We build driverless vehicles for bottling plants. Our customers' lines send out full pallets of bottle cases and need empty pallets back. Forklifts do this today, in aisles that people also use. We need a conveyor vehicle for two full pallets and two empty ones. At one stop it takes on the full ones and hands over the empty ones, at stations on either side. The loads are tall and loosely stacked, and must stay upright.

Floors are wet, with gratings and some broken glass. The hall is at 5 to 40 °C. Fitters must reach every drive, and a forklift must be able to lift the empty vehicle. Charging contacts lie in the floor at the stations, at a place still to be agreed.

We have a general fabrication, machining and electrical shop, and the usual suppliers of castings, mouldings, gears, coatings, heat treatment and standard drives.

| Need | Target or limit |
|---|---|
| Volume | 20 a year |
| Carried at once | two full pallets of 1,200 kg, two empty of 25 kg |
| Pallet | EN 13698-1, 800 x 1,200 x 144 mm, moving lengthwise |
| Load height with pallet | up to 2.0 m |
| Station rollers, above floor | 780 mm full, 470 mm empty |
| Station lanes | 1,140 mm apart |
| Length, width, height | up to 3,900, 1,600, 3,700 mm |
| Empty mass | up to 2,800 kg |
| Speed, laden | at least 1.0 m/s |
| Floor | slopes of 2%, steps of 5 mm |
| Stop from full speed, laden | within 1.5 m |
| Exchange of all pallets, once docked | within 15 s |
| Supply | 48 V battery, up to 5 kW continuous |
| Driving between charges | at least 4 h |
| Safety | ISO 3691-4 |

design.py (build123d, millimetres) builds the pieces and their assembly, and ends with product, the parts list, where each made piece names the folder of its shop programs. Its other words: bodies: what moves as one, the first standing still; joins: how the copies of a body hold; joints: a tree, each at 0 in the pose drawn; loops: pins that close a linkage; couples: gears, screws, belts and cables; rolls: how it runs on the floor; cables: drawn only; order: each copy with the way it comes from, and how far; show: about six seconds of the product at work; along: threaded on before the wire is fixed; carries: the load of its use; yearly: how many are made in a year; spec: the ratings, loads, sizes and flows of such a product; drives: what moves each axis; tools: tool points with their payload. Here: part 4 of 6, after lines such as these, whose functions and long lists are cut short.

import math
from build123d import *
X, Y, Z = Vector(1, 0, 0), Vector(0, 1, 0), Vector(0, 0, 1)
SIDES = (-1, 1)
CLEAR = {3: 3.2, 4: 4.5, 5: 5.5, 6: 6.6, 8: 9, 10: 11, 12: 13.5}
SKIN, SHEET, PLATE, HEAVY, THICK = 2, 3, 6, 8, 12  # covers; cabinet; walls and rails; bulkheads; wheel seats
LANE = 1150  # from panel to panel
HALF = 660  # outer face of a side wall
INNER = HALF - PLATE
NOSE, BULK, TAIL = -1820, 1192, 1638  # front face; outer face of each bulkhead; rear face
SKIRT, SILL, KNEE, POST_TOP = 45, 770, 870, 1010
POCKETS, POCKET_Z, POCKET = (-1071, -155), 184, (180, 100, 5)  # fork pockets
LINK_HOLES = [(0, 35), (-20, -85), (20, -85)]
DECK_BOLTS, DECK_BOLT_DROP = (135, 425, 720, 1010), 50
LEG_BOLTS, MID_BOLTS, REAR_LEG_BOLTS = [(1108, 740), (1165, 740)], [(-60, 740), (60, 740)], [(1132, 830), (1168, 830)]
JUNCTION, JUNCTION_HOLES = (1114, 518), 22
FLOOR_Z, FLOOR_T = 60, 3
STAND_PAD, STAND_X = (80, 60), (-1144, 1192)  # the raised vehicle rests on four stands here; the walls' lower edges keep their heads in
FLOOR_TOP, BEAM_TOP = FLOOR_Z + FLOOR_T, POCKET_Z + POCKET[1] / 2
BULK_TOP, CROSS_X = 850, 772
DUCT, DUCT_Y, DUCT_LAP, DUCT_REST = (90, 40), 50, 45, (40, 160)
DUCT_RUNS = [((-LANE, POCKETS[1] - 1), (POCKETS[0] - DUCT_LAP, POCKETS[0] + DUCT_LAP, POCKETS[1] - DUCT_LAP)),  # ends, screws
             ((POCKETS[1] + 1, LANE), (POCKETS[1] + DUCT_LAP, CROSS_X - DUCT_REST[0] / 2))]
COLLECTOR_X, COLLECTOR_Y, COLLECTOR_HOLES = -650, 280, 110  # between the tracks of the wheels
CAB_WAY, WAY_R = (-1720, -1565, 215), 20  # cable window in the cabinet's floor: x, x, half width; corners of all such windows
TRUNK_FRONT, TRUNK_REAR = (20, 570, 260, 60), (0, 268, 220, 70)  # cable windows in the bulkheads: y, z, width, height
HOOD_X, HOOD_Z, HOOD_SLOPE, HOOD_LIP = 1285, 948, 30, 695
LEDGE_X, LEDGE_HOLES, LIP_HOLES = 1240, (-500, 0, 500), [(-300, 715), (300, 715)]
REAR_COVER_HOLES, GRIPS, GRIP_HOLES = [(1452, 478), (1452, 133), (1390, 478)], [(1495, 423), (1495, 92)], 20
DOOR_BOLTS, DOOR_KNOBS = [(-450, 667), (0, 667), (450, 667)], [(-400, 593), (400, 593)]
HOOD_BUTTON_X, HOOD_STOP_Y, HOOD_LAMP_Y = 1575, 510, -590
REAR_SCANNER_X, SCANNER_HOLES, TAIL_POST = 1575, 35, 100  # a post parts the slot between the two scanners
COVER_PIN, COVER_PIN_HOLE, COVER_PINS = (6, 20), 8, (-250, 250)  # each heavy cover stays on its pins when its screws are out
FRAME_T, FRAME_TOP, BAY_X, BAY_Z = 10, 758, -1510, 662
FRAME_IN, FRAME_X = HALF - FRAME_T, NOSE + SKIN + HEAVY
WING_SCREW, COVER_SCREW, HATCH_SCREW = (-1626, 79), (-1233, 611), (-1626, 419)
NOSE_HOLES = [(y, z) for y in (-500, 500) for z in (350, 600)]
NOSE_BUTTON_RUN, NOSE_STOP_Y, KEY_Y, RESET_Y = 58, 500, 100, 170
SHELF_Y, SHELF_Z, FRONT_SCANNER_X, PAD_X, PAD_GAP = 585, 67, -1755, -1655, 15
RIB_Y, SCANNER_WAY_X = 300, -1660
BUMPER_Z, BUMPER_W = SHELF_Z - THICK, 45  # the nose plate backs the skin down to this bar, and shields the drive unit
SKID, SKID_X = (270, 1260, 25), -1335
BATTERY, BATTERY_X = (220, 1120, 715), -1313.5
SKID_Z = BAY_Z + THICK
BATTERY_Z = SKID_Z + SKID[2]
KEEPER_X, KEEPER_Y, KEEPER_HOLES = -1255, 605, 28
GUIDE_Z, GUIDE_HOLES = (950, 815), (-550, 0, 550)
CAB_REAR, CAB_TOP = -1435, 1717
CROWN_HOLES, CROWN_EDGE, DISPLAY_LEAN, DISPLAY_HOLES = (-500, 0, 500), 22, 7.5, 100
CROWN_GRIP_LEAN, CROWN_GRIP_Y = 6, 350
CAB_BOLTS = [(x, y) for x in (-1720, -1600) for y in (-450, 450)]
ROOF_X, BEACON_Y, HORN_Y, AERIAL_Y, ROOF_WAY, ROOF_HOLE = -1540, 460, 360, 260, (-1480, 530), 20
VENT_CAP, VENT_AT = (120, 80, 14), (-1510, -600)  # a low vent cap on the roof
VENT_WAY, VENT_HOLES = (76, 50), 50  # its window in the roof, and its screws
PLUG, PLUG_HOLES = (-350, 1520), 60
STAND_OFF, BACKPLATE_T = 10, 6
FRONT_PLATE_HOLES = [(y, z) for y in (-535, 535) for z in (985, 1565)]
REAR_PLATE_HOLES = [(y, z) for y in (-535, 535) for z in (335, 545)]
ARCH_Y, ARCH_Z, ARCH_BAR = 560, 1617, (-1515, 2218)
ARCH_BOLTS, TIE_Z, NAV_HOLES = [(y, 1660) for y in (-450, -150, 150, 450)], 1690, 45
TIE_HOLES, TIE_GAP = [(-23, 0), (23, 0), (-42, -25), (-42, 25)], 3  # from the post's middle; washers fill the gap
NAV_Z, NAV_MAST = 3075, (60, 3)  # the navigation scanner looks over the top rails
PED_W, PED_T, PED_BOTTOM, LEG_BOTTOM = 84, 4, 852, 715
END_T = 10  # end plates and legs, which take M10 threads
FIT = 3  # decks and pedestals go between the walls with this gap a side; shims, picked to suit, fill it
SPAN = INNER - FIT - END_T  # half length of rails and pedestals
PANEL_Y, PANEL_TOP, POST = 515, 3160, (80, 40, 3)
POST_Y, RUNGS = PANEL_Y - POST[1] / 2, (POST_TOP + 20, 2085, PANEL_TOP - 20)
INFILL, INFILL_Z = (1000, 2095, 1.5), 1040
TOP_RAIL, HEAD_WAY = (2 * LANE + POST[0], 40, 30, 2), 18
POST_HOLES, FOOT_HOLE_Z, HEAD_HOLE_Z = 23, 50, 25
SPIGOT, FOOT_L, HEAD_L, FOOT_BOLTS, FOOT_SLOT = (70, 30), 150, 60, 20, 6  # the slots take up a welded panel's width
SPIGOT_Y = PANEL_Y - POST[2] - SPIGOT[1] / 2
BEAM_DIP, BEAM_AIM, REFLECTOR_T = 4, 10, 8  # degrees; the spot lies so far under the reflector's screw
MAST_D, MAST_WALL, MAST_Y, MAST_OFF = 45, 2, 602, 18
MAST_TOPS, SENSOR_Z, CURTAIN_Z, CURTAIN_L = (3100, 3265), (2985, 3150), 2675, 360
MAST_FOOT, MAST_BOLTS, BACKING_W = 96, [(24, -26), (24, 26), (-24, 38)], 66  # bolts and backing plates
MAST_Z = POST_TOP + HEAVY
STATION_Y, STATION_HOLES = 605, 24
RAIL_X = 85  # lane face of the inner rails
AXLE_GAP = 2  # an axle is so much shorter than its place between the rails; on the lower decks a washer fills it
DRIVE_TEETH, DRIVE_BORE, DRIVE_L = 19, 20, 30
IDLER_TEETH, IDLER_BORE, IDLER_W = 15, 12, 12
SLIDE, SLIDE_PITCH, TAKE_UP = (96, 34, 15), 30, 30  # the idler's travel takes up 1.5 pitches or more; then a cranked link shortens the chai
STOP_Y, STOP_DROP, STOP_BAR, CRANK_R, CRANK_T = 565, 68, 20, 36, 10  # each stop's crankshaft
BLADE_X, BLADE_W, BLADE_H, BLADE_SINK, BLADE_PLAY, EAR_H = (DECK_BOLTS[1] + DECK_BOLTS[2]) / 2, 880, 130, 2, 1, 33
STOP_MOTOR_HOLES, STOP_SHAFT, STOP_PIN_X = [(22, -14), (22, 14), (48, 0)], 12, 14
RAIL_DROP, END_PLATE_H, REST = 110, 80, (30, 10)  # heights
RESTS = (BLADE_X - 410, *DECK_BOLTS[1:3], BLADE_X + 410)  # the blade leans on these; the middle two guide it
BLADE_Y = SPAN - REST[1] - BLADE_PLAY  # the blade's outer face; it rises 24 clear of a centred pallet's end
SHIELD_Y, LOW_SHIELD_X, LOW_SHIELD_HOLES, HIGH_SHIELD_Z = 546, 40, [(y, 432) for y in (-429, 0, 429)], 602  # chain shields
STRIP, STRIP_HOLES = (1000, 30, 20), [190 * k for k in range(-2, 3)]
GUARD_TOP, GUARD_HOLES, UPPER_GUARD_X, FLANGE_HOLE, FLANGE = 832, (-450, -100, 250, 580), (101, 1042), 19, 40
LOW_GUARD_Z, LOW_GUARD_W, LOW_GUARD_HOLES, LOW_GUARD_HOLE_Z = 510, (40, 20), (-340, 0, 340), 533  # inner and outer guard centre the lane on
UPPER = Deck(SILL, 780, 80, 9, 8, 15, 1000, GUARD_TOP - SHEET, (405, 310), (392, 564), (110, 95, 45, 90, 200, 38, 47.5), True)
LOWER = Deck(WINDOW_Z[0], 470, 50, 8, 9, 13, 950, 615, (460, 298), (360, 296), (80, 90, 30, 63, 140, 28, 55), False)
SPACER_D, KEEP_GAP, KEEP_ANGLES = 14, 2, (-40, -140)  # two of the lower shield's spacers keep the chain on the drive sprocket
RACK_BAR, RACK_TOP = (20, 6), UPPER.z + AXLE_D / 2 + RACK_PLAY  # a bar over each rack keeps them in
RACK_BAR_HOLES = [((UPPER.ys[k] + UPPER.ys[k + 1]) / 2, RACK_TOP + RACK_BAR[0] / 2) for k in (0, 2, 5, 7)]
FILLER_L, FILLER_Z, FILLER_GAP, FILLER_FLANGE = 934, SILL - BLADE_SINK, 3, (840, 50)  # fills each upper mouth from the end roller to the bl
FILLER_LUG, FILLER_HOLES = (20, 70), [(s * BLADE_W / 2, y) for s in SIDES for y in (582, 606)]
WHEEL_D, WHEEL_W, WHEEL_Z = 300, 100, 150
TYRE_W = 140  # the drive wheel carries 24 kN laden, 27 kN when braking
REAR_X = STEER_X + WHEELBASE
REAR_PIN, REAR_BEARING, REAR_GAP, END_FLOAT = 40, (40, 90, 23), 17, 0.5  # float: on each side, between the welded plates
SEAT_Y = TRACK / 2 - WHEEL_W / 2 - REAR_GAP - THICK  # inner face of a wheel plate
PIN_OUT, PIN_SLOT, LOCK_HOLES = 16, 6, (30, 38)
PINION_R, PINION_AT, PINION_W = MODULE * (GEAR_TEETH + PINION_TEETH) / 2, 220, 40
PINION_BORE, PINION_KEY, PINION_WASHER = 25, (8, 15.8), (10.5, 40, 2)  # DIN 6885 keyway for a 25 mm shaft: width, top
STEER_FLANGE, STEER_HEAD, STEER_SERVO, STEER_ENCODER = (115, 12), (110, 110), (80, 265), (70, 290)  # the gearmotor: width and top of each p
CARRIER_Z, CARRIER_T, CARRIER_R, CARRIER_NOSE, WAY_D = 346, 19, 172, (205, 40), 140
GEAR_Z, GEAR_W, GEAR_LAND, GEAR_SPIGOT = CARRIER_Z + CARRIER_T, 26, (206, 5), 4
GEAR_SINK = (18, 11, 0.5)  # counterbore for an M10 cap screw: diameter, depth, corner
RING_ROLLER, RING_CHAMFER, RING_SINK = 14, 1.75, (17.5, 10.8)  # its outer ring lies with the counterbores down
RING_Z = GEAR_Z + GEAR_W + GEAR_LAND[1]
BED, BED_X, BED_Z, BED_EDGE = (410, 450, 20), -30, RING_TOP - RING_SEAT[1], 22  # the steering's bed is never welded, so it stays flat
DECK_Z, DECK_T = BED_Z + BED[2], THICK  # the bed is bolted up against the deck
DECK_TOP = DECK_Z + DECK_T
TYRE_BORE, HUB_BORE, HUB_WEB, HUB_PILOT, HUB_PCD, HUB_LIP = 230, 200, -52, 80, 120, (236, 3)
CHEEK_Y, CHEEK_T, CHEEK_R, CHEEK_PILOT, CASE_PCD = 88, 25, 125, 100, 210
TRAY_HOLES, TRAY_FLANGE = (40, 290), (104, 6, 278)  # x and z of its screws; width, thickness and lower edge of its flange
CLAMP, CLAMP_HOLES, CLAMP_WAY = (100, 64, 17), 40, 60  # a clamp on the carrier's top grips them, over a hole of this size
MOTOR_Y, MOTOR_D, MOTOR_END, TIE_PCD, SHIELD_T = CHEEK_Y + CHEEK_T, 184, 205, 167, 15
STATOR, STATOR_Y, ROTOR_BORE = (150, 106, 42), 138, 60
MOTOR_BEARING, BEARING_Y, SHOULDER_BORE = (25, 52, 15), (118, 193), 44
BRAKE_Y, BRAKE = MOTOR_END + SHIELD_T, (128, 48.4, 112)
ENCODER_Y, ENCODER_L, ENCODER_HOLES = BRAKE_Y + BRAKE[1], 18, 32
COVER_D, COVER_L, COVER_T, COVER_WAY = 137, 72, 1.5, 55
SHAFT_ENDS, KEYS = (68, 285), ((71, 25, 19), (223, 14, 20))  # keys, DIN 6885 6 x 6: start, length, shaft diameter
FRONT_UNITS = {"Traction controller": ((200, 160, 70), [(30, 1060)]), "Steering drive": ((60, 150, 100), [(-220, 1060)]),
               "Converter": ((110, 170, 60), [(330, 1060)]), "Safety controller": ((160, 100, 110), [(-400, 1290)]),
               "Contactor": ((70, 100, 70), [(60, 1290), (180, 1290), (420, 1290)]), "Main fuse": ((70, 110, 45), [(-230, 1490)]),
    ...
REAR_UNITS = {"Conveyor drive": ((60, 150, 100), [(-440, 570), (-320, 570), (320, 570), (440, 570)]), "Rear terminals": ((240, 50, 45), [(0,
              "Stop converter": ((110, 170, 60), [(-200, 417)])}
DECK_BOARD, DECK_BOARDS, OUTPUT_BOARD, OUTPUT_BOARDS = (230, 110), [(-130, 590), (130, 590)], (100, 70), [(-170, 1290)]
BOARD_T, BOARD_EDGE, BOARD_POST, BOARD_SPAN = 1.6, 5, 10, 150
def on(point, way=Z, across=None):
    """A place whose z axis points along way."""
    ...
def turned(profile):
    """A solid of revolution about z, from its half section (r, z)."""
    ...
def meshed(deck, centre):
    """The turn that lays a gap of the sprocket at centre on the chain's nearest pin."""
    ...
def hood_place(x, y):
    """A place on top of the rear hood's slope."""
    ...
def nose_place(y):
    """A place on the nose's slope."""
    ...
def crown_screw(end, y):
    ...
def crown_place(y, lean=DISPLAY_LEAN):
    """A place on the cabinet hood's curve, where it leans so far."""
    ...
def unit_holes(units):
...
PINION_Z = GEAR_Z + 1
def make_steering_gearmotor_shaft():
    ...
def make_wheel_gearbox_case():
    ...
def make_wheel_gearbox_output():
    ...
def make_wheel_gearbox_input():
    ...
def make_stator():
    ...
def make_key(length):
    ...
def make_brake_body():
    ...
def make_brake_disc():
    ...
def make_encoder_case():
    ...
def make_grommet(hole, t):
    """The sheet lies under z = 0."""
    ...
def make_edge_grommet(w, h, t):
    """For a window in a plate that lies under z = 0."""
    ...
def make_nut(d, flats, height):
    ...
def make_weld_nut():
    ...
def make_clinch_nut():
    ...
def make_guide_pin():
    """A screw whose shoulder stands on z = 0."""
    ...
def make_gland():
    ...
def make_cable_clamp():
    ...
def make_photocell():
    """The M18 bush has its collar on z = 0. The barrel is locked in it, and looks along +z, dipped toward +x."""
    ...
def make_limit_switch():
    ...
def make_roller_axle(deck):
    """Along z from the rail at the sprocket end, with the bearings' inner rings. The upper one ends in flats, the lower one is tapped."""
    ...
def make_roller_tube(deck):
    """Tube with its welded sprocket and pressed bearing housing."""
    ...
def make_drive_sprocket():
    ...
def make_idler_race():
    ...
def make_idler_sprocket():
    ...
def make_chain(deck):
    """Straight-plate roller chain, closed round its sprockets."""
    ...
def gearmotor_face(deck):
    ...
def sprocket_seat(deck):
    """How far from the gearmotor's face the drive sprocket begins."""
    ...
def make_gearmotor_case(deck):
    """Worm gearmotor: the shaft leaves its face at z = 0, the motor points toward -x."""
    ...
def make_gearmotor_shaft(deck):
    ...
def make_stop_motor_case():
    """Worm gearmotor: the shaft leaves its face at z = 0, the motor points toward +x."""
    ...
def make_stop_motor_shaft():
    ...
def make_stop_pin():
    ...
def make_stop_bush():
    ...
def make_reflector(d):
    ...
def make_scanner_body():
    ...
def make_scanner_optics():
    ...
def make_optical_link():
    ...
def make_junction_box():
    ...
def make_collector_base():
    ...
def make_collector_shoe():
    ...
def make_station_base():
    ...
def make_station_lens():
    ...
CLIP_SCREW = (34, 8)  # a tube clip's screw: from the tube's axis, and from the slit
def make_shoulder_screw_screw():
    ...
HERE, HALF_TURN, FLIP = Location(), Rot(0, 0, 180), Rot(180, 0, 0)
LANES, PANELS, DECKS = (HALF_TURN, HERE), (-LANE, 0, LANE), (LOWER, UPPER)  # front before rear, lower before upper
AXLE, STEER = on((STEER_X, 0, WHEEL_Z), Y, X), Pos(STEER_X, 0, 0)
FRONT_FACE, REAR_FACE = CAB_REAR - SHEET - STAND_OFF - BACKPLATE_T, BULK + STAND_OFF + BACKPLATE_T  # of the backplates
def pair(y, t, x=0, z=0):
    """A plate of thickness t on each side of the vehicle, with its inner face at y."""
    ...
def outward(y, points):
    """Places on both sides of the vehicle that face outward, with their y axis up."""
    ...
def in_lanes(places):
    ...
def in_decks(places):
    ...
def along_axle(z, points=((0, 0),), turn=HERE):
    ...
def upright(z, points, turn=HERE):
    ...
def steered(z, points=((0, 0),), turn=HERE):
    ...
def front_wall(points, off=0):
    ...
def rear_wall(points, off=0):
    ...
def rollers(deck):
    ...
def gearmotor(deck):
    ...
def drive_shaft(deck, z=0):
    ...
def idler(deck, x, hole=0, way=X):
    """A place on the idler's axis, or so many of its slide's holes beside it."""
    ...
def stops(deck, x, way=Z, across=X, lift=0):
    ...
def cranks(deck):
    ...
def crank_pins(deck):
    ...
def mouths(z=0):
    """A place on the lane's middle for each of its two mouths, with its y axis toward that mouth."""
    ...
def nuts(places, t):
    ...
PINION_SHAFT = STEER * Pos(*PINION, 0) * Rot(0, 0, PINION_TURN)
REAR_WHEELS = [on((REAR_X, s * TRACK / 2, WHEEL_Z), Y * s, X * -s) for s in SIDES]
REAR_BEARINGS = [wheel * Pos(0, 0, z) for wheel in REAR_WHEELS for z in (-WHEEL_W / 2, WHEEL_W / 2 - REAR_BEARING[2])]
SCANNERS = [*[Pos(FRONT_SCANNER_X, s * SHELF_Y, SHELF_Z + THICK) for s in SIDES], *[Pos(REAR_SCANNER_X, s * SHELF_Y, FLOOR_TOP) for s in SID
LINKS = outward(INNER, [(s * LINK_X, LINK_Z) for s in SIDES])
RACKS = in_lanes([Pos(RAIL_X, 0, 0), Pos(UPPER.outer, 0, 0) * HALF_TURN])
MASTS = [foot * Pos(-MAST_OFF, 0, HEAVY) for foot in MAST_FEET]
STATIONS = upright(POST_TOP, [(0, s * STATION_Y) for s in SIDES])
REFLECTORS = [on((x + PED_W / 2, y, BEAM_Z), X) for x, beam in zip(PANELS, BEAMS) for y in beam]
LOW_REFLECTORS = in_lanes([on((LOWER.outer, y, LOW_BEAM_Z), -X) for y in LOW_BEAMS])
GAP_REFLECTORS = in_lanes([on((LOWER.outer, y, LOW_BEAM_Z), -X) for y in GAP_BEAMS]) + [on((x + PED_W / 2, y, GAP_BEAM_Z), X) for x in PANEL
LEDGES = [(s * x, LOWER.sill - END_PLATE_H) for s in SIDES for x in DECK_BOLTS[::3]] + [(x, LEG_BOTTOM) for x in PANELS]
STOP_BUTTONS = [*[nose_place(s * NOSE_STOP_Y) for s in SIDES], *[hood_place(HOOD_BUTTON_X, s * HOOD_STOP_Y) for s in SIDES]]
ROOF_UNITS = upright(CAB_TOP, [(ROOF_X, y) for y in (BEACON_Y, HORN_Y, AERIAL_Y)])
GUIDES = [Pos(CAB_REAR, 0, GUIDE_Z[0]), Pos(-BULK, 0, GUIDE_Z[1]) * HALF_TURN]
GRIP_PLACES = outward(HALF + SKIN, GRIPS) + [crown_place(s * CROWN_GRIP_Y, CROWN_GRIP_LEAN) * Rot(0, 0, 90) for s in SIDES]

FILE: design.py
FRONT_POSTS, REAR_POSTS = board_holes(OUTPUT_BOARD, OUTPUT_BOARDS), board_holes(DECK_BOARD, DECK_BOARDS)
NAV = Pos(ARCH_BAR[0], 0, NAV_Z)

AT = {
    # chassis weldment
    "Side wall": pair(INNER, PLATE), "Floor": [Pos(0, 0, FLOOR_Z)], "Front bulkhead": [Pos(-BULK, 0, 0)], "Rear bulkhead": [Pos(BULK - HEAVY, 0, 0)],
    "Fork tube": [Pos(x, 0, POCKET_Z) for x in POCKETS], "Cross member": [Pos(CROSS_X, 0, 0)], "Wheel plate": pair(SEAT_Y, THICK),
    "Wheel pad": pair(INNER - THICK, THICK, REAR_X, WHEEL_Z), "End frame": [Pos(TAIL - PLATE, 0, 0)], "Tail bumper": [Pos(TAIL - PLATE, 0, SKIRT)],
    "Hood ledge": [Pos(LEDGE_X, 0, HOOD_Z - HEAVY)], "Front frame": pair(FRAME_IN, FRAME_T), "Drive deck": steered(DECK_Z), "Deck rib": pair(RIB_Y, FRAME_T),
    "Nose plate": [Pos(FRAME_X - HEAVY, 0, 0)], "Nose bumper": [Pos(FRAME_X, 0, BUMPER_Z)], "Bay plate": [Pos(0, 0, BAY_Z)], "Cabinet seat": [HERE],
    "Duct rest": [Pos(CROSS_X - DUCT_REST[0] / 2, 0, BEAM_TOP - HEAVY)], "Scanner shelf": [Pos(0, s * SHELF_Y, SHELF_Z) for s in SIDES],
    "Deck ledge": [pair(INNER - END_T, END_T, x, z)[k] for k in range(2) for x, z in LEDGES], "Service plate": pair(FRAME_IN - SHEET, SHEET),
    "Stand pad": [Pos(x, s * (INNER - STAND_PAD[1] / 2), FLOOR_Z - THICK) for s in SIDES for x in STAND_X],
    # under the decks
    "Tip pad": upright(PAD_GAP, [(PAD_X, s * SHELF_Y) for s in SIDES]),
    "Pad washer": upright(PAD_GAP + PAD_SEAT, [(PAD_X, s * SHELF_Y) for s in SIDES], FLIP),
    "Front duct": upright(BEAM_TOP, [(0, s * DUCT_Y) for s in SIDES]), "Rear duct": upright(BEAM_TOP, [(0, s * DUCT_Y) for s in SIDES]),
    "Duct screw": upright(BEAM_TOP + SKIN, [(x, s * DUCT_Y) for s in SIDES for _, screws in DUCT_RUNS for x in screws]),
    "Collector base": [Pos(COLLECTOR_X, COLLECTOR_Y, FLOOR_Z)], "Collector shoe": upright(FLOOR_Z, [(COLLECTOR_X, COLLECTOR_Y + s * 35) for s in SIDES]),
    "Collector screw": upright(FLOOR_Z - 10, [(COLLECTOR_X + s * COLLECTOR_HOLES, COLLECTOR_Y) for s in SIDES], FLIP),
    "Floor clinch nut": upright(FLOOR_TOP, [(COLLECTOR_X + s * COLLECTOR_HOLES, COLLECTOR_Y) for s in SIDES]),
    "Frame weld nut": upright(FRAME_TOP - PLATE, CAB_BOLTS, FLIP) + [on((TAIL - PLATE, y, z), -X) for y, z in DOOR_BOLTS + DOOR_KNOBS],
    "Front trunk grommet": [on((HEAVY - BULK, *TRUNK_FRONT[:2]), X, Y)], "Rear trunk grommet": [on((BULK, *TRUNK_REAR[:2]), X, Y)],
    "Safety scanner body": SCANNERS, "Safety scanner optics": SCANNERS,
    "Scanner screw": [at * Pos(0, s * SCANNER_HOLES, -t) * FLIP for at, t in zip(SCANNERS, (THICK, THICK, FLOOR_T, FLOOR_T)) for s in SIDES],
    "Optical link": LINKS, "Link screw": [at * Pos(u, v, PLATE) for at in LINKS for u, v in LINK_HOLES],
    "Junction box": outward(INNER, [JUNCTION]), "Junction screw": outward(HALF, [(JUNCTION[0] + s * JUNCTION_HOLES, JUNCTION[1]) for s in SIDES]),
    # rear wheels
    "Rear wheel tread": REAR_WHEELS, "Rear wheel core": REAR_WHEELS, "Wheel bearing inner ring": REAR_BEARINGS, "Wheel bearing outer ring": REAR_BEARINGS,
    "Bearing spacer": [wheel * Pos(0, 0, REAR_BEARING[2] - WHEEL_W / 2) for wheel in REAR_WHEELS],
    "Wheel spacer": [wheel * Pos(0, 0, z) for wheel in REAR_WHEELS for z in (END_FLOAT - WHEEL_W / 2 - REAR_GAP, WHEEL_W / 2)],
    "Wheel pin": outward(SEAT_Y - PIN_OUT, [(REAR_X, WHEEL_Z)]), "Keeper plate": pair(SEAT_Y - PLATE, PLATE, REAR_X, WHEEL_Z),
    "Keeper plate screw": [at * FLIP for at in outward(SEAT_Y - PLATE, [(REAR_X + s * LOCK_HOLES[0], WHEEL_Z + LOCK_HOLES[1]) for s in SIDES])],
    # steering
    "Carrier top": steered(CARRIER_Z), "Carrier cheek": along_axle(CHEEK_Y), "Carrier gusset": steered(CARRIER_Z, [(-120, 0), (120 - THICK, 0)]),
    "Steering gear": steered(GEAR_Z), "Gear dowel": steered(GEAR_Z - 15, DOWELS),
    "Slewing ring inner": steered(RING_Z), "Slewing ring outer": steered(RING_Z),
    "Inner ring bolt": steered(CARRIER_Z, INNER_RING_BOLTS, FLIP), "Gear screw": steered(GEAR_Z + GEAR_SINK[1], GEAR_SCREWS, FLIP),
    "Outer ring bolt": steered(RING_Z + RING_SINK[1], OUTER_RING_BOLTS, FLIP),
    "Steering gearmotor case": [STEER * Pos(*PINION, DECK_Z) * Rot(0, 0, PINION_AT)], "Steering gearmotor shaft": [PINION_SHAFT * Pos(0, 0, DECK_Z)],
    "Steering pinion": [PINION_SHAFT * Pos(0, 0, PINION_Z)], "Pinion washer": [PINION_SHAFT * Pos(0, 0, PINION_Z) * FLIP],
    "Pinion screw": [PINION_SHAFT * Pos(0, 0, PINION_Z - PINION_WASHER[2]) * FLIP], "Steering gearmotor screw": steered(DECK_Z + STEER_FLANGE[1], STEER_BOLTS),
    "Steering stop": steered(BED_Z, STOP_POSTS), "Steering stop bolt": steered(DECK_Z, STOP_POSTS),
    "Limit switch": steered(0, LIMIT_SWITCHES), "Limit switch nut": steered(DECK_Z, LIMIT_SWITCHES),
    "Steering bed": steered(BED_Z), "Bed bolt": steered(DECK_TOP, BED_BOLTS),
    # traction
    "Drive tyre": [AXLE], "Drive tyre band": [AXLE], "Wheel hub": [AXLE], "Hub bolt": along_axle(-TYRE_W / 2, HUB_BOLTS, FLIP),
    "Wheel gearbox case": [AXLE], "Wheel gearbox output": [AXLE], "Wheel gearbox input": [AXLE],
    "Wheel gearbox washer": along_axle(MOTOR_Y, CASE_BOLTS), "Wheel gearbox bolt": along_axle(MOTOR_Y + 2.5, CASE_BOLTS),
    "Motor housing": [AXLE], "Traction stator": [AXLE], "Traction rotor": [AXLE], "Rotor shaft": [AXLE], "End shield": [AXLE],

    "Motor bearing inner ring": [AXLE * Pos(0, 0, y) for y in BEARING_Y], "Motor bearing outer ring": [AXLE * Pos(0, 0, y) for y in BEARING_Y],
    "Input key": along_axle(KEYS[0][0], [(KEYS[0][2] / 2 - KEY_DEPTH, 0)]), "Brake key": along_axle(KEYS[1][0], [(KEYS[1][2] / 2 - KEY_DEPTH, 0)]),
    "Brake body": along_axle(BRAKE_Y), "Brake disc": along_axle(BRAKE_Y), "Brake screw": along_axle(ENCODER_Y, BRAKE_BOLTS),
    "Encoder case": along_axle(ENCODER_Y), "Encoder hub": along_axle(ENCODER_Y), "Encoder screw": along_axle(ENCODER_Y + 2, [(s * ENCODER_HOLES, 0) for s in SIDES]),
    "Brake cover": along_axle(BRAKE_Y + COVER_L, turn=FLIP), "Brake cover screw": along_axle(BRAKE_Y + COVER_T, COVER_BOLTS), "Tie screw": along_axle(BRAKE_Y, TIE_BOLTS),
    "Motor gland": [AXLE * on(at, way, Z) for at, way in zip(GLANDS, GLAND_WAYS)], "Cover grommet": [AXLE * on((0, -COVER_D / 2 - COVER_T, BRAKE_Y + COVER_WAY), -Y)],
    "Cable tray": [STEER], "Tray washer": [STEER * on((x, MOTOR_Y + TRAY_FLANGE[1], z), Y) for x, z in TRAY_BOLTS],
    "Cable clamp": steered(GEAR_Z), "Cable clamp screw": steered(GEAR_Z + CLAMP[2], CLAMP_BOLTS),
    # conveyors
    "Lower inner rail": in_lanes([Pos(RAIL_X, 0, 0) * HALF_TURN]), "Lower outer rail": in_lanes([Pos(LOWER.outer, 0, 0)]),
    "Upper inner rail": in_lanes([Pos(RAIL_X, 0, 0) * HALF_TURN]), "Upper outer rail": in_lanes([Pos(UPPER.outer, 0, 0)]),
    "End plate": in_decks(lambda deck: pair(SPAN, END_T, 0, deck.sill)),
    "Deck shim": in_decks(lambda deck: pair(INNER - FIT, FIT, 0, deck.sill)),
    "Stop rest": in_decks(lambda deck: [at for x in RESTS for at in pair(SPAN - REST[1], REST[1], x, deck.sill)]),
    "Deck bolt": in_decks(lambda deck: outward(HALF, [(x, deck.sill - DECK_BOLT_DROP) for x in DECK_BOLTS])),
    "Lower roller axle": in_lanes(rollers(LOWER)), "Lower roller tube": in_lanes(rollers(LOWER)),
    "Upper roller axle": in_lanes(rollers(UPPER)), "Upper roller tube": in_lanes(rollers(UPPER)),
    "Lower roller bolt": in_lanes([on((x, y, LOWER.z), way) for x, way in ((RAIL_X - PLATE, -X), (LOWER.outer + PLATE, X)) for y in LOWER.ys]),
    "Lower roller washer": in_lanes(nuts(rollers(LOWER), AXLE_GAP - LOWER.length)),
    "Roller rack": RACKS, "Rack bar": RACKS, "Rack bar screw": [at * on((RACK_BAR[1], y, z), X) for at in RACKS for y, z in RACK_BAR_HOLES],
    "Lower gearmotor case": in_lanes([gearmotor(LOWER)]), "Lower gearmotor shaft": in_lanes([drive_shaft(LOWER)]),
    "Upper gearmotor case": in_lanes([gearmotor(UPPER)]), "Upper gearmotor shaft": in_lanes([drive_shaft(UPPER)]),
    "Gearmotor washer": in_decks(lambda deck: [on((gearmotor_face(deck) + PLATE, y, z), X) for y, z in drive_bolts(deck)]),
    "Drive sprocket": in_decks(lambda deck: [drive_shaft(deck, deck.chain_x - gearmotor_face(deck)) * (FLIP if deck is UPPER else HERE)]),
    "Sprocket washer": in_decks(lambda deck: [drive_shaft(deck, sprocket_seat(deck) + DRIVE_L)]),
    "Sprocket screw": in_decks(lambda deck: [drive_shaft(deck, sprocket_seat(deck) + DRIVE_L + 1.5)]),
    "Lower chain": in_lanes([Pos(LOWER.chain_x, 0, 0)]), "Upper chain": in_lanes([Pos(UPPER.chain_x, 0, 0)]),
    # the lower slide is a nut plate behind its rail; the upper one carries its idler, and is clamped from the lower lane
    "Idler slide": in_lanes([idler(LOWER, RAIL_X - PLATE, 1, -X)]) + in_lanes([idler(UPPER, LOWER.outer + PLATE)]),
    "Slide washer": in_lanes([idler(LOWER, RAIL_X, 2), *[idler(UPPER, LOWER.outer, s, -X) for s in SIDES]]),
    "Lower idler spacer": in_lanes([idler(LOWER, RAIL_X)]), "Upper idler spacer": in_lanes([idler(UPPER, LOWER.outer + PLATE + SLIDE[2])]),
    "Idler race": in_decks(lambda deck: [idler(deck, deck.chain_x)]), "Idler sprocket": in_decks(lambda deck: [on((deck.chain_x, *deck.idler), X, Y) * meshed(deck, deck.idler)]),
    "Lower idler bolt": in_lanes([idler(LOWER, LOWER.chain_x + IDLER_W / 2)]), "Upper idler bolt": in_lanes([idler(UPPER, UPPER.chain_x + IDLER_W / 2)]),
    "Chain strip": in_decks(lambda deck: [Pos(deck.outer, 0, deck.strip_z) * HALF_TURN if deck is UPPER else Pos(RAIL_X, 0, deck.strip_z)]),
    "Lower guard": in_lanes([Pos(RAIL_X, 0, 0)]), "Lower outer guard": in_lanes([Pos(LOWER.outer, 0, 0) * HALF_TURN]),
    "Inner guard": in_lanes([Pos(UPPER_GUARD_X[0], 0, 0) * HALF_TURN]), "Outer guard": in_lanes([Pos(UPPER_GUARD_X[1], 0, 0)]),
    "Upper guard screw": in_lanes(upright(GUARD_TOP, [(x, y) for x in (RAIL_X - FLANGE_HOLE, UPPER.outer + FLANGE_HOLE) for y in GUARD_HOLES])),
    "Lower chain shield": in_lanes([Pos(RAIL_X + LOW_SHIELD_X, 0, 0)]), "Shield spacer": in_lanes([on((RAIL_X, y, z), X) for y, z in SHIELD_SPACERS]),
    "Shield clinch nut": in_lanes([on((RAIL_X + LOW_SHIELD_X, y, z), -X) for y, z in IDLER_COVER_SCREWS]), "Idler cover": in_lanes([Pos(RAIL_X + LOW_SHIELD_X + SKIN, 0, 0)]),
    "Idler cover screw": in_lanes([on((RAIL_X + LOW_SHIELD_X + 2 * SKIN, y, z), X) for y, z in IDLER_COVER_SCREWS]),
    "Upper chain shield": in_lanes([Pos(LOWER.outer + PLATE, 0, 0)]),
    "Upper shield screw": in_lanes([on((LOWER.outer + PLATE + SKIN, y, HIGH_SHIELD_Z), X) for y in LOW_GUARD_HOLES]),
    # pallet stops
    "Lower stop bar": in_lanes(stops(LOWER, RAIL_X + BAR_GAP)), "Upper stop bar": in_lanes(stops(UPPER, RAIL_X + BAR_GAP)),
    "Stop blade": in_decks(lambda deck: [on((BLADE_X, s * BLADE_Y, deck.sill - BLADE_SINK), Z, X * s) for s in SIDES]),
    "Stop crank": in_decks(cranks), "Crank pin": in_decks(crank_pins),
    "Blade guide": in_decks(lambda deck: [on((x, s * (SPAN - REST[1]), deck.stop_z), Y * -s) for s in SIDES for x in RESTS[1:3]]),
    "Stop pin": in_decks(lambda deck: stops(deck, RAIL_X + BAR_GAP + STOP_PIN_X, lift=STOP_BAR / 2)),
    "Stop bush": in_decks(lambda deck: stops(deck, deck.outer, -X, Y)), "Stop pivot": in_decks(lambda deck: stops(deck, deck.outer - BAR_GAP, X, Y)),
    "Stop motor case": in_decks(lambda deck: [on((RAIL_X - PLATE, s * STOP_Y, deck.stop_z), X, Y * -s) for s in SIDES]),
    "Stop motor shaft": in_decks(lambda deck: stops(deck, RAIL_X - PLATE, X, -Z)),
    "Filler plate": in_lanes(mouths()), "Filler lug": in_lanes([at * Pos(s * BLADE_W / 2, 0, 0) for at in mouths(FILLER_Z - SHEET - THICK) for s in SIDES]),
    "Filler screw": in_lanes([at * Pos(x, y, 0) for at in mouths(FILLER_Z) for x, y in FILLER_HOLES]),
    # pedestals and load sensors
    "Front pedestal": [Pos(-LANE, 0, 0)], "Middle pedestal": [HERE], "Rear pedestal": [Pos(LANE, 0, 0)],
    **{f"{which} pedestal web": [Pos(x + PED_W / 2 - PED_T, 0, 0)] for which, x in zip(("Front", "Middle", "Rear"), PANELS)},
    "Outer leg": in_lanes(pair(SPAN, END_T)), "Middle leg": pair(SPAN, END_T), "Outer leg shim": in_lanes(pair(INNER - FIT, FIT)), "Middle leg shim": pair(INNER - FIT, FIT),
    "Leg bolt": outward(HALF, [*[(s * x, z) for s in SIDES for x, z in LEG_BOLTS], *MID_BOLTS, *REAR_LEG_BOLTS]),
    "Upper photocell": [on((x - PED_W / 2, y, z), -X, -Z) for x, cells in zip(PANELS[1:], HIGH_CELLS) for y, z in cells],
    "Lower photocell": in_lanes([on((RAIL_X, y, z), X, -Z) for y, z in LOW_CELLS]),
    "Gap reflector": GAP_REFLECTORS, "Gap reflector screw": nuts(GAP_REFLECTORS, -REFLECTOR_T),
    "Upper reflector": REFLECTORS, "Upper reflector screw": nuts(REFLECTORS, -REFLECTOR_T), "Lower reflector": LOW_REFLECTORS, "Lower reflector screw": nuts(LOW_REFLECTORS, -REFLECTOR_T),
    "Stop station base": STATIONS, "Stop station lens": STATIONS, "Stop station button": nuts(STATIONS, -66),
    "Stop station screw": [at * Pos(s * STATION_HOLES, 0, -PED_T) * FLIP for at in STATIONS for s in SIDES],
    "Side marker": outward(HALF, [(0, 813)]),
    # panels and masts
    "Foot spigot": upright(POST_TOP, [(x, s * SPIGOT_Y) for x in PANELS for s in SIDES]),
    "Spigot backing": upright(POST_TOP - PED_T - HEAVY, [(x, s * SPIGOT_Y) for x in PANELS for s in SIDES]),
    "Foot spigot screw": upright(POST_TOP - PED_T - HEAVY, [(x + t * FOOT_BOLTS, s * SPIGOT_Y) for x in PANELS for s in SIDES for t in SIDES], FLIP),
    "Panel post": [Pos(x, 0, POST_TOP) * turn * Pos(0, -POST_Y, 0) for x in PANELS for turn in (HERE, HALF_TURN)], "Tie pad": pair(PANEL_Y, HEAVY, -LANE, TIE_Z),
    "Panel rung": [Pos(x, 0, z) for x in PANELS for z in RUNGS],
    "Panel infill": [Pos(x, 0, INFILL_Z) * turn * Pos(POST[0] / 2, 0, 0) for x in PANELS for turn in (HALF_TURN, HERE)],
    "Post foot screw": outward(PANEL_Y, [(x + s * POST_HOLES, POST_TOP + FOOT_HOLE_Z) for x in PANELS for s in SIDES]),
    "Post head screw": outward(PANEL_Y, [(x + s * POST_HOLES, PANEL_TOP - HEAD_HOLE_Z) for x in PANELS for s in SIDES]),
    "Head spigot": upright(PANEL_TOP, [(x, s * SPIGOT_Y) for s in SIDES for x in PANELS], FLIP),
    "Top rail": [turn * Pos(0, -POST_Y, PANEL_TOP + TOP_RAIL[2] / 2) for turn in (HERE, HALF_TURN)],
    "Top rail screw": upright(PANEL_TOP + TOP_RAIL[3], [(x, s * SPIGOT_Y) for s in SIDES for x in PANELS]),
    "Rail plug": [on((t * TOP_RAIL[0] / 2, s * POST_Y, PANEL_TOP + TOP_RAIL[2] / 2), X * t, Y) for s in SIDES for t in SIDES],
    "Mast foot": MAST_FEET, "Near mast": MASTS[:1], "Far mast": MASTS[1:], "Mast gusset": [Pos(MAST_OFF + MAST_D / 2 - LANE, MAST_Y, MAST_Z)],
    "Mast bolt": [foot * Pos(x, y, HEAVY) for foot in MAST_FEET for x, y in MAST_BOLTS], "Mast backing": nuts(MAST_FEET, PED_T + HEAVY),
    "Mast sensor": [at * Pos(0, 0, z - MAST_Z) * turn for at, z, turn in zip(MASTS, SENSOR_Z, (HERE, Rot(0, 180, 0)))],  # each looks aft, across the mouths of both lanes
    "Light grid": [MASTS[1] * Pos(0, 0, CURTAIN_Z - MAST_Z)],
    "Mast plug": [at * Pos(0, 0, z - MAST_Z) for at, z in zip(MASTS, MAST_TOPS)],
    # cabinet, arch and battery
    "Cabinet shell": [HERE], "Cabinet floor": [HERE], "Cabinet roof": [HERE], "Cabinet bolt": upright(FRAME_TOP + SHEET, CAB_BOLTS),
    "Hood skin": [HERE], "Hood cheek": pair(HALF - SKIN, SKIN), "Hood screw": [crown_screw(end, y) for end in (0, 1) for y in CROWN_HOLES],
    "Display": [crown_place(0)], "Display screw": [crown_place(s * DISPLAY_HOLES) * Pos(0, 0, -SKIN) * FLIP for s in SIDES],
    "Beacon": ROOF_UNITS[:1], "Horn": ROOF_UNITS[1:2], "Aerial": ROOF_UNITS[2:], "Roof nut": nuts(ROOF_UNITS, SHEET),
    "Roof vent": upright(CAB_TOP, [VENT_AT]), "Roof vent screw": upright(CAB_TOP - SHEET, [(VENT_AT[0] + s * VENT_HOLES, VENT_AT[1]) for s in SIDES], FLIP),
    "Roof grommet": [Pos(*ROOF_WAY, CAB_TOP)], "Floor grommet": [Pos((CAB_WAY[0] + CAB_WAY[1]) / 2, 0, FRAME_TOP + SHEET)], "Backplate grommet": front_wall([PLUG]),
    "Cabinet clinch nut": [*[on((CAB_REAR, y, z), X) for y, z in FRONT_PLATE_HOLES], *[on((CAB_REAR - SHEET, y, z), -X) for y, z in SHELL_NUTS],
                         *[crown_screw(end, y) * Pos(0, 0, -SKIN - SHEET) * FLIP for end in (0, 1) for y in CROWN_HOLES]],
    "Arch base": [HERE], "Arch cheek": pair(ARCH_Y - HEAVY, HEAVY), "Arch bar": [Pos(ARCH_BAR[0], 0, ARCH_BAR[1])], "Arch tie": pair(PANEL_Y + HEAVY + TIE_GAP, PLATE),
    "Arch screw": [on((CAB_REAR + PED_T, y, z), X) for y, z in ARCH_BOLTS], "Arch tie washer": outward(PANEL_Y + HEAVY, [(x - LANE, TIE_Z + z) for x, z in TIE_HOLES]),
    "Scanner mast": nuts([NAV], HEAVY + NAV_MAST_L), "Scanner plate": nuts([NAV], HEAVY),
    "Navigation scanner body": [NAV], "Navigation scanner optics": [NAV], "Navigation scanner screw": [NAV * Pos(0, s * NAV_HOLES, -HEAVY) * FLIP for s in SIDES],
    "Battery skid": [Pos(SKID_X, 0, SKID_Z)], "Battery tray": [Pos(BATTERY_X, 0, BATTERY_Z)], "Battery cells": [Pos(BATTERY_X, 0, BATTERY_Z)],
    "Battery keeper": [Pos(KEEPER_X, 0, BATTERY_Z) * turn * Pos(0, KEEPER_Y, 0) for turn in (HALF_TURN, HERE)], "Battery keeper bolt": upright(BATTERY_Z + PLATE, KEEPER_BOLTS),
    "Battery guide": GUIDES, "Guide screw": [at * on((GUIDE[0], y, 0), X) for at in GUIDES for y in GUIDE_HOLES],
    "Battery plug": [on((CAB_REAR, *PLUG), X, Y)], "Battery plug screw": [on((CAB_REAR + 6, PLUG[0] + s * PLUG_HOLES, PLUG[1]), X) for s in SIDES],
    # electrics
    "Front backplate": [Pos(FRONT_FACE, 0, 0)], "Rear backplate": [Pos(REAR_FACE - BACKPLATE_T, 0, 0)],
    "Backplate spacer": front_wall(FRONT_PLATE_HOLES, -BACKPLATE_T - STAND_OFF) + rear_wall(REAR_PLATE_HOLES, -BACKPLATE_T - STAND_OFF),
    "Backplate screw": front_wall(FRONT_PLATE_HOLES) + rear_wall(REAR_PLATE_HOLES),
    **{name: front_wall(places) for name, (_, places) in FRONT_UNITS.items()}, **{name: rear_wall(places) for name, (_, places) in REAR_UNITS.items()},
    "Front unit screw": front_wall(unit_holes(FRONT_UNITS), 3), "Rear unit screw": rear_wall(unit_holes(REAR_UNITS), 3),
    "Output board": front_wall(OUTPUT_BOARDS, BOARD_POST), "Output board post": front_wall(FRONT_POSTS), "Output board screw": front_wall(FRONT_POSTS, BOARD_POST + BOARD_T),
    "Deck board": rear_wall(DECK_BOARDS, BOARD_POST), "Deck board post": rear_wall(REAR_POSTS), "Deck board screw": rear_wall(REAR_POSTS, BOARD_POST + BOARD_T),
    # covers and controls
    "Nose cover": [HERE], "Nose screw": [on((NOSE, y, z), -X) for y, z in NOSE_HOLES],
    "Front cover": pair(HALF, SKIN), "Rear cover": pair(HALF, SKIN), "Hatch": pair(HALF + SKIN, SKIN),
    "Cover screw": outward(HALF + SKIN, [WING_SCREW, COVER_SCREW]), "Rear cover screw": outward(HALF + SKIN, REAR_COVER_HOLES),
    "Hatch screw": outward(HALF + 2 * SKIN, [HATCH_SCREW]),
    "Pendant socket": outward(FRAME_IN, SERVICE_HOLES[:1]), "Release button": outward(FRAME_IN, SERVICE_HOLES[1:]), "Service nut": outward(FRAME_IN - SHEET, SERVICE_HOLES),
    "Hood pin": [crown_screw(1, s * CROWN_GRIP_Y) * Pos(0, 0, -SKIN) * FLIP for s in SIDES], "Nose pin": [on((NOSE + SKIN, y, z), X) for y, z in NOSE_PINS],
    "Rear hood pin": upright(HOOD_Z, [(LEDGE_X, y) for y in COVER_PINS], FLIP), "Door pin": [on((TAIL, y, z), -X) for y, z in DOOR_PINS],
    "Cover grip": GRIP_PLACES, "Cover grip lever": GRIP_PLACES, "Grip screw": [at * Pos(0, s * GRIP_HOLES, -SKIN) * FLIP for at in GRIP_PLACES for s in SIDES],
    "Rear hood": [HERE], "Rear hood screw": upright(HOOD_Z + SKIN, [(LEDGE_X, y) for y in LEDGE_HOLES]) + [on((TAIL + SKIN, y, z), X) for y, z in LIP_HOLES],
    "Rear door": [Pos(TAIL, 0, 0)], "Door bolt": [on((TAIL + SKIN, y, z), X) for y, z in DOOR_BOLTS], "Door knob": [on((TAIL + SKIN, y, z), X) for y, z in DOOR_KNOBS],
    **{f"Emergency stop {part}": STOP_BUTTONS for part in ("body", "head", "nut", "contacts")}, "Key switch": [nose_place(KEY_Y)],
    "Reset button": [nose_place(RESET_Y), hood_place(HOOD_BUTTON_X, 0)], "Signal lamp": [hood_place(HOOD_BUTTON_X, HOOD_LAMP_Y)],
}
AT["Strip washer"] = [at * on((STRIP[1], y, 0), X) for at in AT["Chain strip"] for y in STRIP_HOLES]
AT["Strip screw"], AT["Pad screw"] = nuts(AT["Strip washer"], -1.6), nuts(AT["Pad washer"], -2)
AT["Lower guard screw"] = [at * on((SKIN, y, LOW_GUARD_HOLE_Z), X) for lane in zip(AT["Lower guard"], AT["Lower outer guard"]) for at in lane for y in LOW_GUARD_HOLES]
AT["Slide bolt"], AT["Arch tie screw"] = nuts(AT["Slide washer"], -2.5), nuts(AT["Arch tie washer"], -TIE_GAP - PLATE)
AT["Stop motor screw"] = [at * Pos(u, v, PLATE) for at in AT["Stop motor case"] for u, v in STOP_MOTOR_HOLES]
AT["Gearmotor bolt"], AT["Lower shield screw"] = nuts(AT["Gearmotor washer"], -1.6), nuts(AT["Shield spacer"], -LOW_SHIELD_X - SKIN)
AT["Door knob stud"], AT["Tray screw"] = AT["Door knob"], nuts(AT["Tray washer"], -1.6)
AT["Clip screw"] = [at * on((CLIP_SCREW[0], CLIP_SCREW[1], 0), Y) for at in [*AT["Mast sensor"], *AT["Light grid"], AT["Light grid"][0] * Pos(0, 0, CURTAIN_L)]]
AT["Nose nut"] = nuts(AT["Key switch"] + AT["Reset button"][:1], SKIN)
AT["Hood nut"] = nuts(AT["Signal lamp"] + AT["Reset button"][1:], SKIN)

# Every screw in the drive unit, the conveyors and the stops, and every bolt of the chassis, goes in with medium thread locker.
SCREWS = {
    "Pad screw": "ISO4762 M10x45", "Duct screw": "ISO7380 M4x6", "Collector screw": "ISO4762 M6x20", "Scanner screw": "ISO4762 M6x20",
    "Link screw": "ISO7380 M6x12", "Junction screw": "ISO7380 M6x12", "Keeper plate screw": "ISO4017 M8x16",
    "Inner ring bolt": "ISO4762 M10x70", "Gear screw": "ISO4762 M10x40", "Outer ring bolt": "ISO4762 M10x40",
    "Pinion screw": "ISO4762 M10x20", "Steering gearmotor screw": "ISO4762 M8x30",
    "Steering stop bolt": "ISO4762 M12x35", "Bed bolt": "ISO4762 M12x30", "Hub bolt": "ISO4762 M12x35", "Wheel gearbox bolt": "ISO4762 M12x40", "Brake screw": "ISO4762 M6x60",
    "Encoder screw": "ISO4762 M4x10", "Tie screw": "ISO4762 M8x120", "Deck bolt": "ISO7380 M10x20", "Lower roller bolt": "ISO4017 M10x25",
    "Rack bar screw": "ISO7380 M6x12", "Gearmotor bolt": "ISO4017 M8x20", "Sprocket screw": "ISO4017 M8x20", "Strip screw": "ISO7380 M6x40",
    "Lower guard screw": "ISO7380 M6x8", "Upper guard screw": "ISO7380 M6x10", "Gap reflector screw": "ISO7380 M4x12", "Stop motor screw": "ISO7380 M6x16",
    "Leg bolt": "ISO7380 M10x20", "Upper reflector screw": "ISO7380 M4x12", "Lower reflector screw": "ISO7380 M4x12", "Stop station screw": "ISO4762 M5x12",
    "Foot spigot screw": "ISO4762 M10x25", "Post foot screw": "ISO7380 M8x20", "Post head screw": "ISO7380 M8x20", "Top rail screw": "ISO4762 M10x20",
    "Mast bolt": "ISO4762 M8x20", "Cabinet bolt": "ISO4762 M10x20", "Hood screw": "ISO7380 M6x10", "Display screw": "ISO4762 M5x10",
    "Arch screw": "ISO4762 M6x12", "Arch tie screw": "ISO7380 M6x16", "Navigation scanner screw": "ISO4762 M8x20", "Battery keeper bolt": "ISO4762 M10x45",
    "Roof vent screw": "ISO4762 M4x10", "Guide screw": "ISO10642 M6x20", "Battery plug screw": "ISO4762 M6x16", "Backplate screw": "ISO4762 M6x25", "Front unit screw": "ISO4762 M4x10",
    "Rear unit screw": "ISO4762 M4x10", "Output board screw": "ISO4762 M3x6", "Deck board screw": "ISO4762 M3x6", "Nose screw": "ISO7380 M6x10",
    "Cover screw": "ISO7380 M8x12", "Hatch screw": "ISO7380 M8x12", "Grip screw": "ISO4762 M4x8", "Rear hood screw": "ISO7380 M6x10", "Door bolt": "ISO4017 M10x16",
    "Clip screw": "ISO4762 M5x16", "Rear cover screw": "ISO7380 M6x8", "Upper shield screw": "ISO7380 M6x8", "Lower shield screw": "ISO4762 M6x50",
    "Slide bolt": "ISO4017 M12x20", "Lower idler bolt": "ISO4017 M12x45", "Upper idler bolt": "ISO4017 M12x30", "Brake cover screw": "ISO7380 M5x10",
    "Filler screw": "ISO7380 M6x12", "Idler cover screw": "ISO7380 M6x10", "Tray screw": "ISO4762 M6x20", "Cable clamp screw": "ISO4762 M5x30",
}


def placed(name, shape=None):
    """Every copy of a piece; a screw is drawn from its name."""
    shape = make_screw(SCREWS[name]) if shape is None else shape
    return [at * shape for at in AT[name]]


if __name__ == "__main__":
    assembly = Compound(children=[
        *placed("Side wall", make_side_wall()),  # Side wall
        *placed("Floor", make_floor()),  # Floor
        *placed("Front bulkhead", make_front_bulkhead()),  # Front bulkhead
        *placed("Rear bulkhead", make_rear_bulkhead()),  # Rear bulkhead
        *placed("Fork tube", make_fork_tube()),  # Fork tube
        *placed("Cross member", make_cross_member()),  # Cross member
        *placed("Wheel plate", make_wheel_plate()),  # Wheel plate
        *placed("Wheel pad", make_wheel_pad()),  # Wheel pad
        *placed("End frame", make_end_frame()),  # End frame
        *placed("Tail bumper", make_tail_bumper()),  # Tail bumper
        *placed("Hood ledge", make_hood_ledge()),  # Hood ledge
        *placed("Front frame", make_front_frame()),  # Front frame
        *placed("Drive deck", make_drive_deck()),  # Drive deck
        *placed("Deck rib", make_deck_rib()),  # Deck rib
        *placed("Nose plate", make_nose_plate()),  # Nose plate
        *placed("Nose bumper", make_nose_bumper()),  # Nose bumper
        *placed("Bay plate", make_bay_plate()),  # Bay plate
        *placed("Cabinet seat", make_cabinet_seat()),  # Cabinet seat
        *placed("Duct rest", make_duct_rest()),  # Duct rest
        *placed("Scanner shelf", make_scanner_shelf()),  # Scanner shelf
        *placed("Deck ledge", make_deck_ledge()),  # Deck ledge
        *placed("Service plate", make_service_plate()),  # Service plate
        *placed("Stand pad", make_stand_pad()),  # Stand pad
        *placed("Tip pad", make_tip_pad()),  # Tip pad
        *placed("Pad washer", sleeve(10.5, 20, 0, 2)),  # Pad washer
        *placed("Front duct", make_front_duct()),  # Front duct
        *placed("Rear duct", make_rear_duct()),  # Rear duct
        *placed("Duct screw"),  # Duct screw
        *placed("Collector base", make_collector_base()),  # Collector base
        *placed("Collector shoe", make_collector_shoe()),  # Collector shoe
        *placed("Collector screw"),  # Collector screw
        *placed("Floor clinch nut", make_clinch_nut()),  # Floor clinch nut
        *placed("Frame weld nut", make_weld_nut()),  # Frame weld nut
        *placed("Front trunk grommet", make_edge_grommet(*TRUNK_FRONT[2:], HEAVY)),  # Front trunk grommet
        *placed("Rear trunk grommet", make_edge_grommet(*TRUNK_REAR[2:], HEAVY)),  # Rear trunk grommet
        *placed("Safety scanner body", make_scanner_body()),  # Safety scanner body
        *placed("Safety scanner optics", make_scanner_optics()),  # Safety scanner optics
        *placed("Scanner screw"),  # Scanner screw
        *placed("Optical link", make_optical_link()),  # Optical link
        *placed("Link screw"),  # Link screw
        *placed("Junction box", make_junction_box()),  # Junction box
        *placed("Junction screw"),  # Junction screw
        *placed("Rear wheel tread", make_tread(250, WHEEL_W)),  # Rear wheel tread
        *placed("Rear wheel core", make_wheel_core()),  # Rear wheel core
        *placed("Wheel bearing inner ring", make_inner_ring(*REAR_BEARING)),  # Wheel bearing inner ring
        *placed("Wheel bearing outer ring", make_outer_ring(*REAR_BEARING)),  # Wheel bearing outer ring
        *placed("Bearing spacer", make_bearing_spacer()),  # Bearing spacer
        *placed("Wheel spacer", make_wheel_spacer()),  # Wheel spacer
        *placed("Wheel pin", make_wheel_pin()),  # Wheel pin
        *placed("Keeper plate", make_keeper_plate()),  # Keeper plate
        *placed("Keeper plate screw"),  # Keeper plate screw
        *placed("Carrier top", make_carrier_top()),  # Carrier top
        *placed("Carrier cheek", make_carrier_cheek()),  # Carrier cheek
        *placed("Carrier gusset", make_carrier_gusset()),  # Carrier gusset
        *placed("Steering gear", make_steering_gear()),  # Steering gear
        *placed("Gear dowel", turned([(0, 0), (5, 0), (6, 1), (6, 29), (5, 30), (0, 30)])),  # Gear dowel
        *placed("Slewing ring inner", make_slewing_inner_ring()),  # Slewing ring inner
        *placed("Slewing ring outer", make_slewing_outer_ring()),  # Slewing ring outer
        *placed("Inner ring bolt"),  # Inner ring bolt
        *placed("Gear screw"),  # Gear screw
        *placed("Outer ring bolt"),  # Outer ring bolt
        *placed("Steering bed", make_steering_bed()),  # Steering bed
        *placed("Bed bolt"),  # Bed bolt
        *placed("Steering gearmotor case", make_steering_gearmotor_case()),  # Steering gearmotor case
        *placed("Steering gearmotor shaft", make_steering_gearmotor_shaft()),  # Steering gearmotor shaft
        *placed("Steering pinion", make_steering_pinion()),  # Steering pinion
        *placed("Pinion washer", sleeve(*PINION_WASHER[:2], 0, PINION_WASHER[2])),  # Pinion washer
        *placed("Pinion screw"),  # Pinion screw
        *placed("Steering gearmotor screw"),  # Steering gearmotor screw
        *placed("Steering stop", make_steering_stop()),  # Steering stop
        *placed("Steering stop bolt"),  # Steering stop bolt
        *placed("Limit switch", make_limit_switch()),  # Limit switch
        *placed("Limit switch nut", make_nut(18, 24, 4)),  # Limit switch nut
        *placed("Drive tyre", make_tread(TYRE_BORE + 14, TYRE_W)),  # Drive tyre
        *placed("Drive tyre band", sleeve(TYRE_BORE, TYRE_BORE + 14, -TYRE_W / 2, TYRE_W / 2)),  # Drive tyre band
        *placed("Wheel hub", make_wheel_hub()),  # Wheel hub
        *placed("Hub bolt"),  # Hub bolt
        *placed("Wheel gearbox case", make_wheel_gearbox_case()),  # Wheel gearbox case
        *placed("Wheel gearbox output", make_wheel_gearbox_output()),  # Wheel gearbox output
        *placed("Wheel gearbox input", make_wheel_gearbox_input()),  # Wheel gearbox input
        *placed("Wheel gearbox washer", sleeve(13, 24, 0, 2.5)),  # Wheel gearbox washer
        *placed("Wheel gearbox bolt"),  # Wheel gearbox bolt
        *placed("Motor housing", make_motor_housing()),  # Motor housing

        *placed("Traction stator", make_stator()),  # Traction stator
        *placed("Traction rotor", sleeve(ROTOR_BORE, STATOR[1] - 2, *ROTOR_Y)),  # Traction rotor
        *placed("Rotor shaft", make_rotor_shaft()),  # Rotor shaft
        *placed("End shield", make_end_shield()),  # End shield
        *placed("Motor bearing inner ring", make_inner_ring(*MOTOR_BEARING)),  # Motor bearing inner ring
        *placed("Motor bearing outer ring", make_outer_ring(*MOTOR_BEARING)),  # Motor bearing outer ring
        *placed("Input key", make_key(KEYS[0][1])),  # Input key
        *placed("Brake key", make_key(KEYS[1][1])),  # Brake key
        *placed("Brake body", make_brake_body()),  # Brake body
        *placed("Brake disc", make_brake_disc()),  # Brake disc
        *placed("Brake screw"),  # Brake screw
        *placed("Encoder case", make_encoder_case()),  # Encoder case
        *placed("Encoder hub", sleeve(12, 20, 0.5, ENCODER_L - 2)),  # Encoder hub
        *placed("Encoder screw"),  # Encoder screw
        *placed("Brake cover", make_brake_cover()),  # Brake cover
        *placed("Brake cover screw"),  # Brake cover screw
        *placed("Tie screw"),  # Tie screw
        *placed("Motor gland", make_gland()),  # Motor gland
        *placed("Cover grommet", make_grommet(COVER_HOLE, COVER_T)),  # Cover grommet
        *placed("Cable tray", make_cable_tray()),  # Cable tray
        *placed("Tray washer", sleeve(6.4, 12, 0, 1.6)),  # Tray washer
        *placed("Tray screw"),  # Tray screw
        *placed("Cable clamp", make_cable_clamp()),  # Cable clamp
        *placed("Cable clamp screw"),  # Cable clamp screw
        *placed("Lower inner rail", make_lower_inner_rail()),  # Lower inner rail
        *placed("Lower outer rail", make_lower_outer_rail()),  # Lower outer rail
        *placed("Upper inner rail", make_upper_inner_rail()),  # Upper inner rail
        *placed("Upper outer rail", make_upper_outer_rail()),  # Upper outer rail
        *placed("End plate", make_end_plate()),  # End plate
        *placed("Deck shim", make_deck_shim()),  # Deck shim
        *placed("Stop rest", make_stop_rest()),  # Stop rest
        *placed("Deck bolt"),  # Deck bolt
        *placed("Lower roller axle", make_roller_axle(LOWER)),  # Lower roller axle
        *placed("Lower roller tube", make_roller_tube(LOWER)),  # Lower roller tube
        *placed("Upper roller axle", make_roller_axle(UPPER)),  # Upper roller axle
        *placed("Upper roller tube", make_roller_tube(UPPER)),  # Upper roller tube
        *placed("Lower roller bolt"),  # Lower roller bolt
        *placed("Lower roller washer", sleeve(10.5, 20, 0, AXLE_GAP)),  # Lower roller washer
        *placed("Roller rack", make_roller_rack()),  # Roller rack
        *placed("Rack bar", make_rack_bar()),  # Rack bar
        *placed("Rack bar screw"),  # Rack bar screw
        *placed("Lower gearmotor case", make_gearmotor_case(LOWER)),  # Lower gearmotor case
        *placed("Lower gearmotor shaft", make_gearmotor_shaft(LOWER)),  # Lower gearmotor shaft
        *placed("Upper gearmotor case", make_gearmotor_case(UPPER)),  # Upper gearmotor case
        *placed("Upper gearmotor shaft", make_gearmotor_shaft(UPPER)),  # Upper gearmotor shaft
        *placed("Gearmotor washer", sleeve(8.4, 16, 0, 1.6)),  # Gearmotor washer
        *placed("Drive sprocket", make_drive_sprocket()),  # Drive sprocket
        *placed("Sprocket washer", sleeve(8.4, 30, 0, 1.5)),  # Sprocket washer
        *placed("Sprocket screw"),  # Sprocket screw
        *placed("Lower chain", make_chain(LOWER)),  # Lower chain
        *placed("Upper chain", make_chain(UPPER)),  # Upper chain
        *placed("Idler slide", make_idler_slide()),  # Idler slide
        *placed("Slide washer", sleeve(13, 24, 0, 2.5)),  # Slide washer
        *placed("Slide bolt"),  # Slide bolt
        *placed("Lower idler spacer", sleeve(12.5, 24, 0, 12)),  # Lower idler spacer
        *placed("Upper idler spacer", sleeve(12.5, 24, 0, 5)),  # Upper idler spacer
        *placed("Idler race", make_idler_race()),  # Idler race
        *placed("Idler sprocket", make_idler_sprocket()),  # Idler sprocket
        *placed("Lower idler bolt"),  # Lower idler bolt
        *placed("Upper idler bolt"),  # Upper idler bolt
        *placed("Chain strip", make_chain_strip()),  # Chain strip
        *placed("Lower guard", make_lower_guard()),  # Lower guard
        *placed("Lower outer guard", make_lower_outer_guard()),  # Lower outer guard
        *placed("Inner guard", make_inner_guard()),  # Inner guard
        *placed("Outer guard", make_outer_guard()),  # Outer guard
        *placed("Upper guard screw"),  # Upper guard screw
        *placed("Lower chain shield", make_lower_chain_shield()),  # Lower chain shield
        *placed("Shield spacer", sleeve(CLEAR[6], SPACER_D, 0, LOW_SHIELD_X)),  # Shield spacer
        *placed("Shield clinch nut", make_clinch_nut()),  # Shield clinch nut
        *placed("Idler cover", make_idler_cover()),  # Idler cover
        *placed("Idler cover screw"),  # Idler cover screw
        *placed("Upper chain shield", make_upper_chain_shield()),  # Upper chain shield
        *placed("Upper shield screw"),  # Upper shield screw
        *placed("Lower stop bar", make_lower_stop_bar()),  # Lower stop bar
        *placed("Upper stop bar", make_upper_stop_bar()),  # Upper stop bar
        *placed("Stop blade", make_stop_blade()),  # Stop blade
        *placed("Stop crank", make_stop_crank()),  # Stop crank
        *placed("Crank pin", make_guide_pin()),  # Crank pin
        *placed("Blade guide", make_guide_pin()),  # Blade guide
        *placed("Stop pin", make_stop_pin()),  # Stop pin
        *placed("Stop bush", make_stop_bush()),  # Stop bush
        *placed("Stop pivot", make_shoulder_screw_screw()),  # Stop pivot
        *placed("Stop motor case", make_stop_motor_case()),  # Stop motor case
        *placed("Stop motor shaft", make_stop_motor_shaft()),  # Stop motor shaft
        *placed("Filler plate", make_filler_plate()),  # Filler plate
        *placed("Filler lug", make_filler_lug()),  # Filler lug
        *placed("Filler screw"),  # Filler screw
        *placed("Front pedestal", make_front_pedestal()),  # Front pedestal
        *placed("Middle pedestal", make_middle_pedestal()),  # Middle pedestal
        *placed("Rear pedestal", make_rear_pedestal()),  # Rear pedestal
        *placed("Front pedestal web", make_front_pedestal_web()),  # Front pedestal web
        *placed("Middle pedestal web", make_middle_pedestal_web()),  # Middle pedestal web
        *placed("Rear pedestal web", make_rear_pedestal_web()),  # Rear pedestal web
        *placed("Outer leg", make_outer_leg()),  # Outer leg
        *placed("Middle leg", make_middle_leg()),  # Middle leg
        *placed("Outer leg shim", make_outer_leg_shim()),  # Outer leg shim
        *placed("Middle leg shim", make_middle_leg_shim()),  # Middle leg shim
        *placed("Leg bolt"),  # Leg bolt
        *placed("Upper photocell", make_photocell()),  # Upper photocell
        *placed("Lower photocell", make_photocell()),  # Lower photocell
        *placed("Upper reflector", make_reflector(74)),  # Upper reflector
        *placed("Upper reflector screw"),  # Upper reflector screw
        *placed("Lower reflector", make_reflector(56)),  # Lower reflector
        *placed("Lower reflector screw"),  # Lower reflector screw
        *placed("Gap reflector", make_reflector(36)),  # Gap reflector
        *placed("Gap reflector screw"),  # Gap reflector screw
        *placed("Stop station base", make_station_base()),  # Stop station base
        *placed("Stop station lens", make_station_lens()),  # Stop station lens
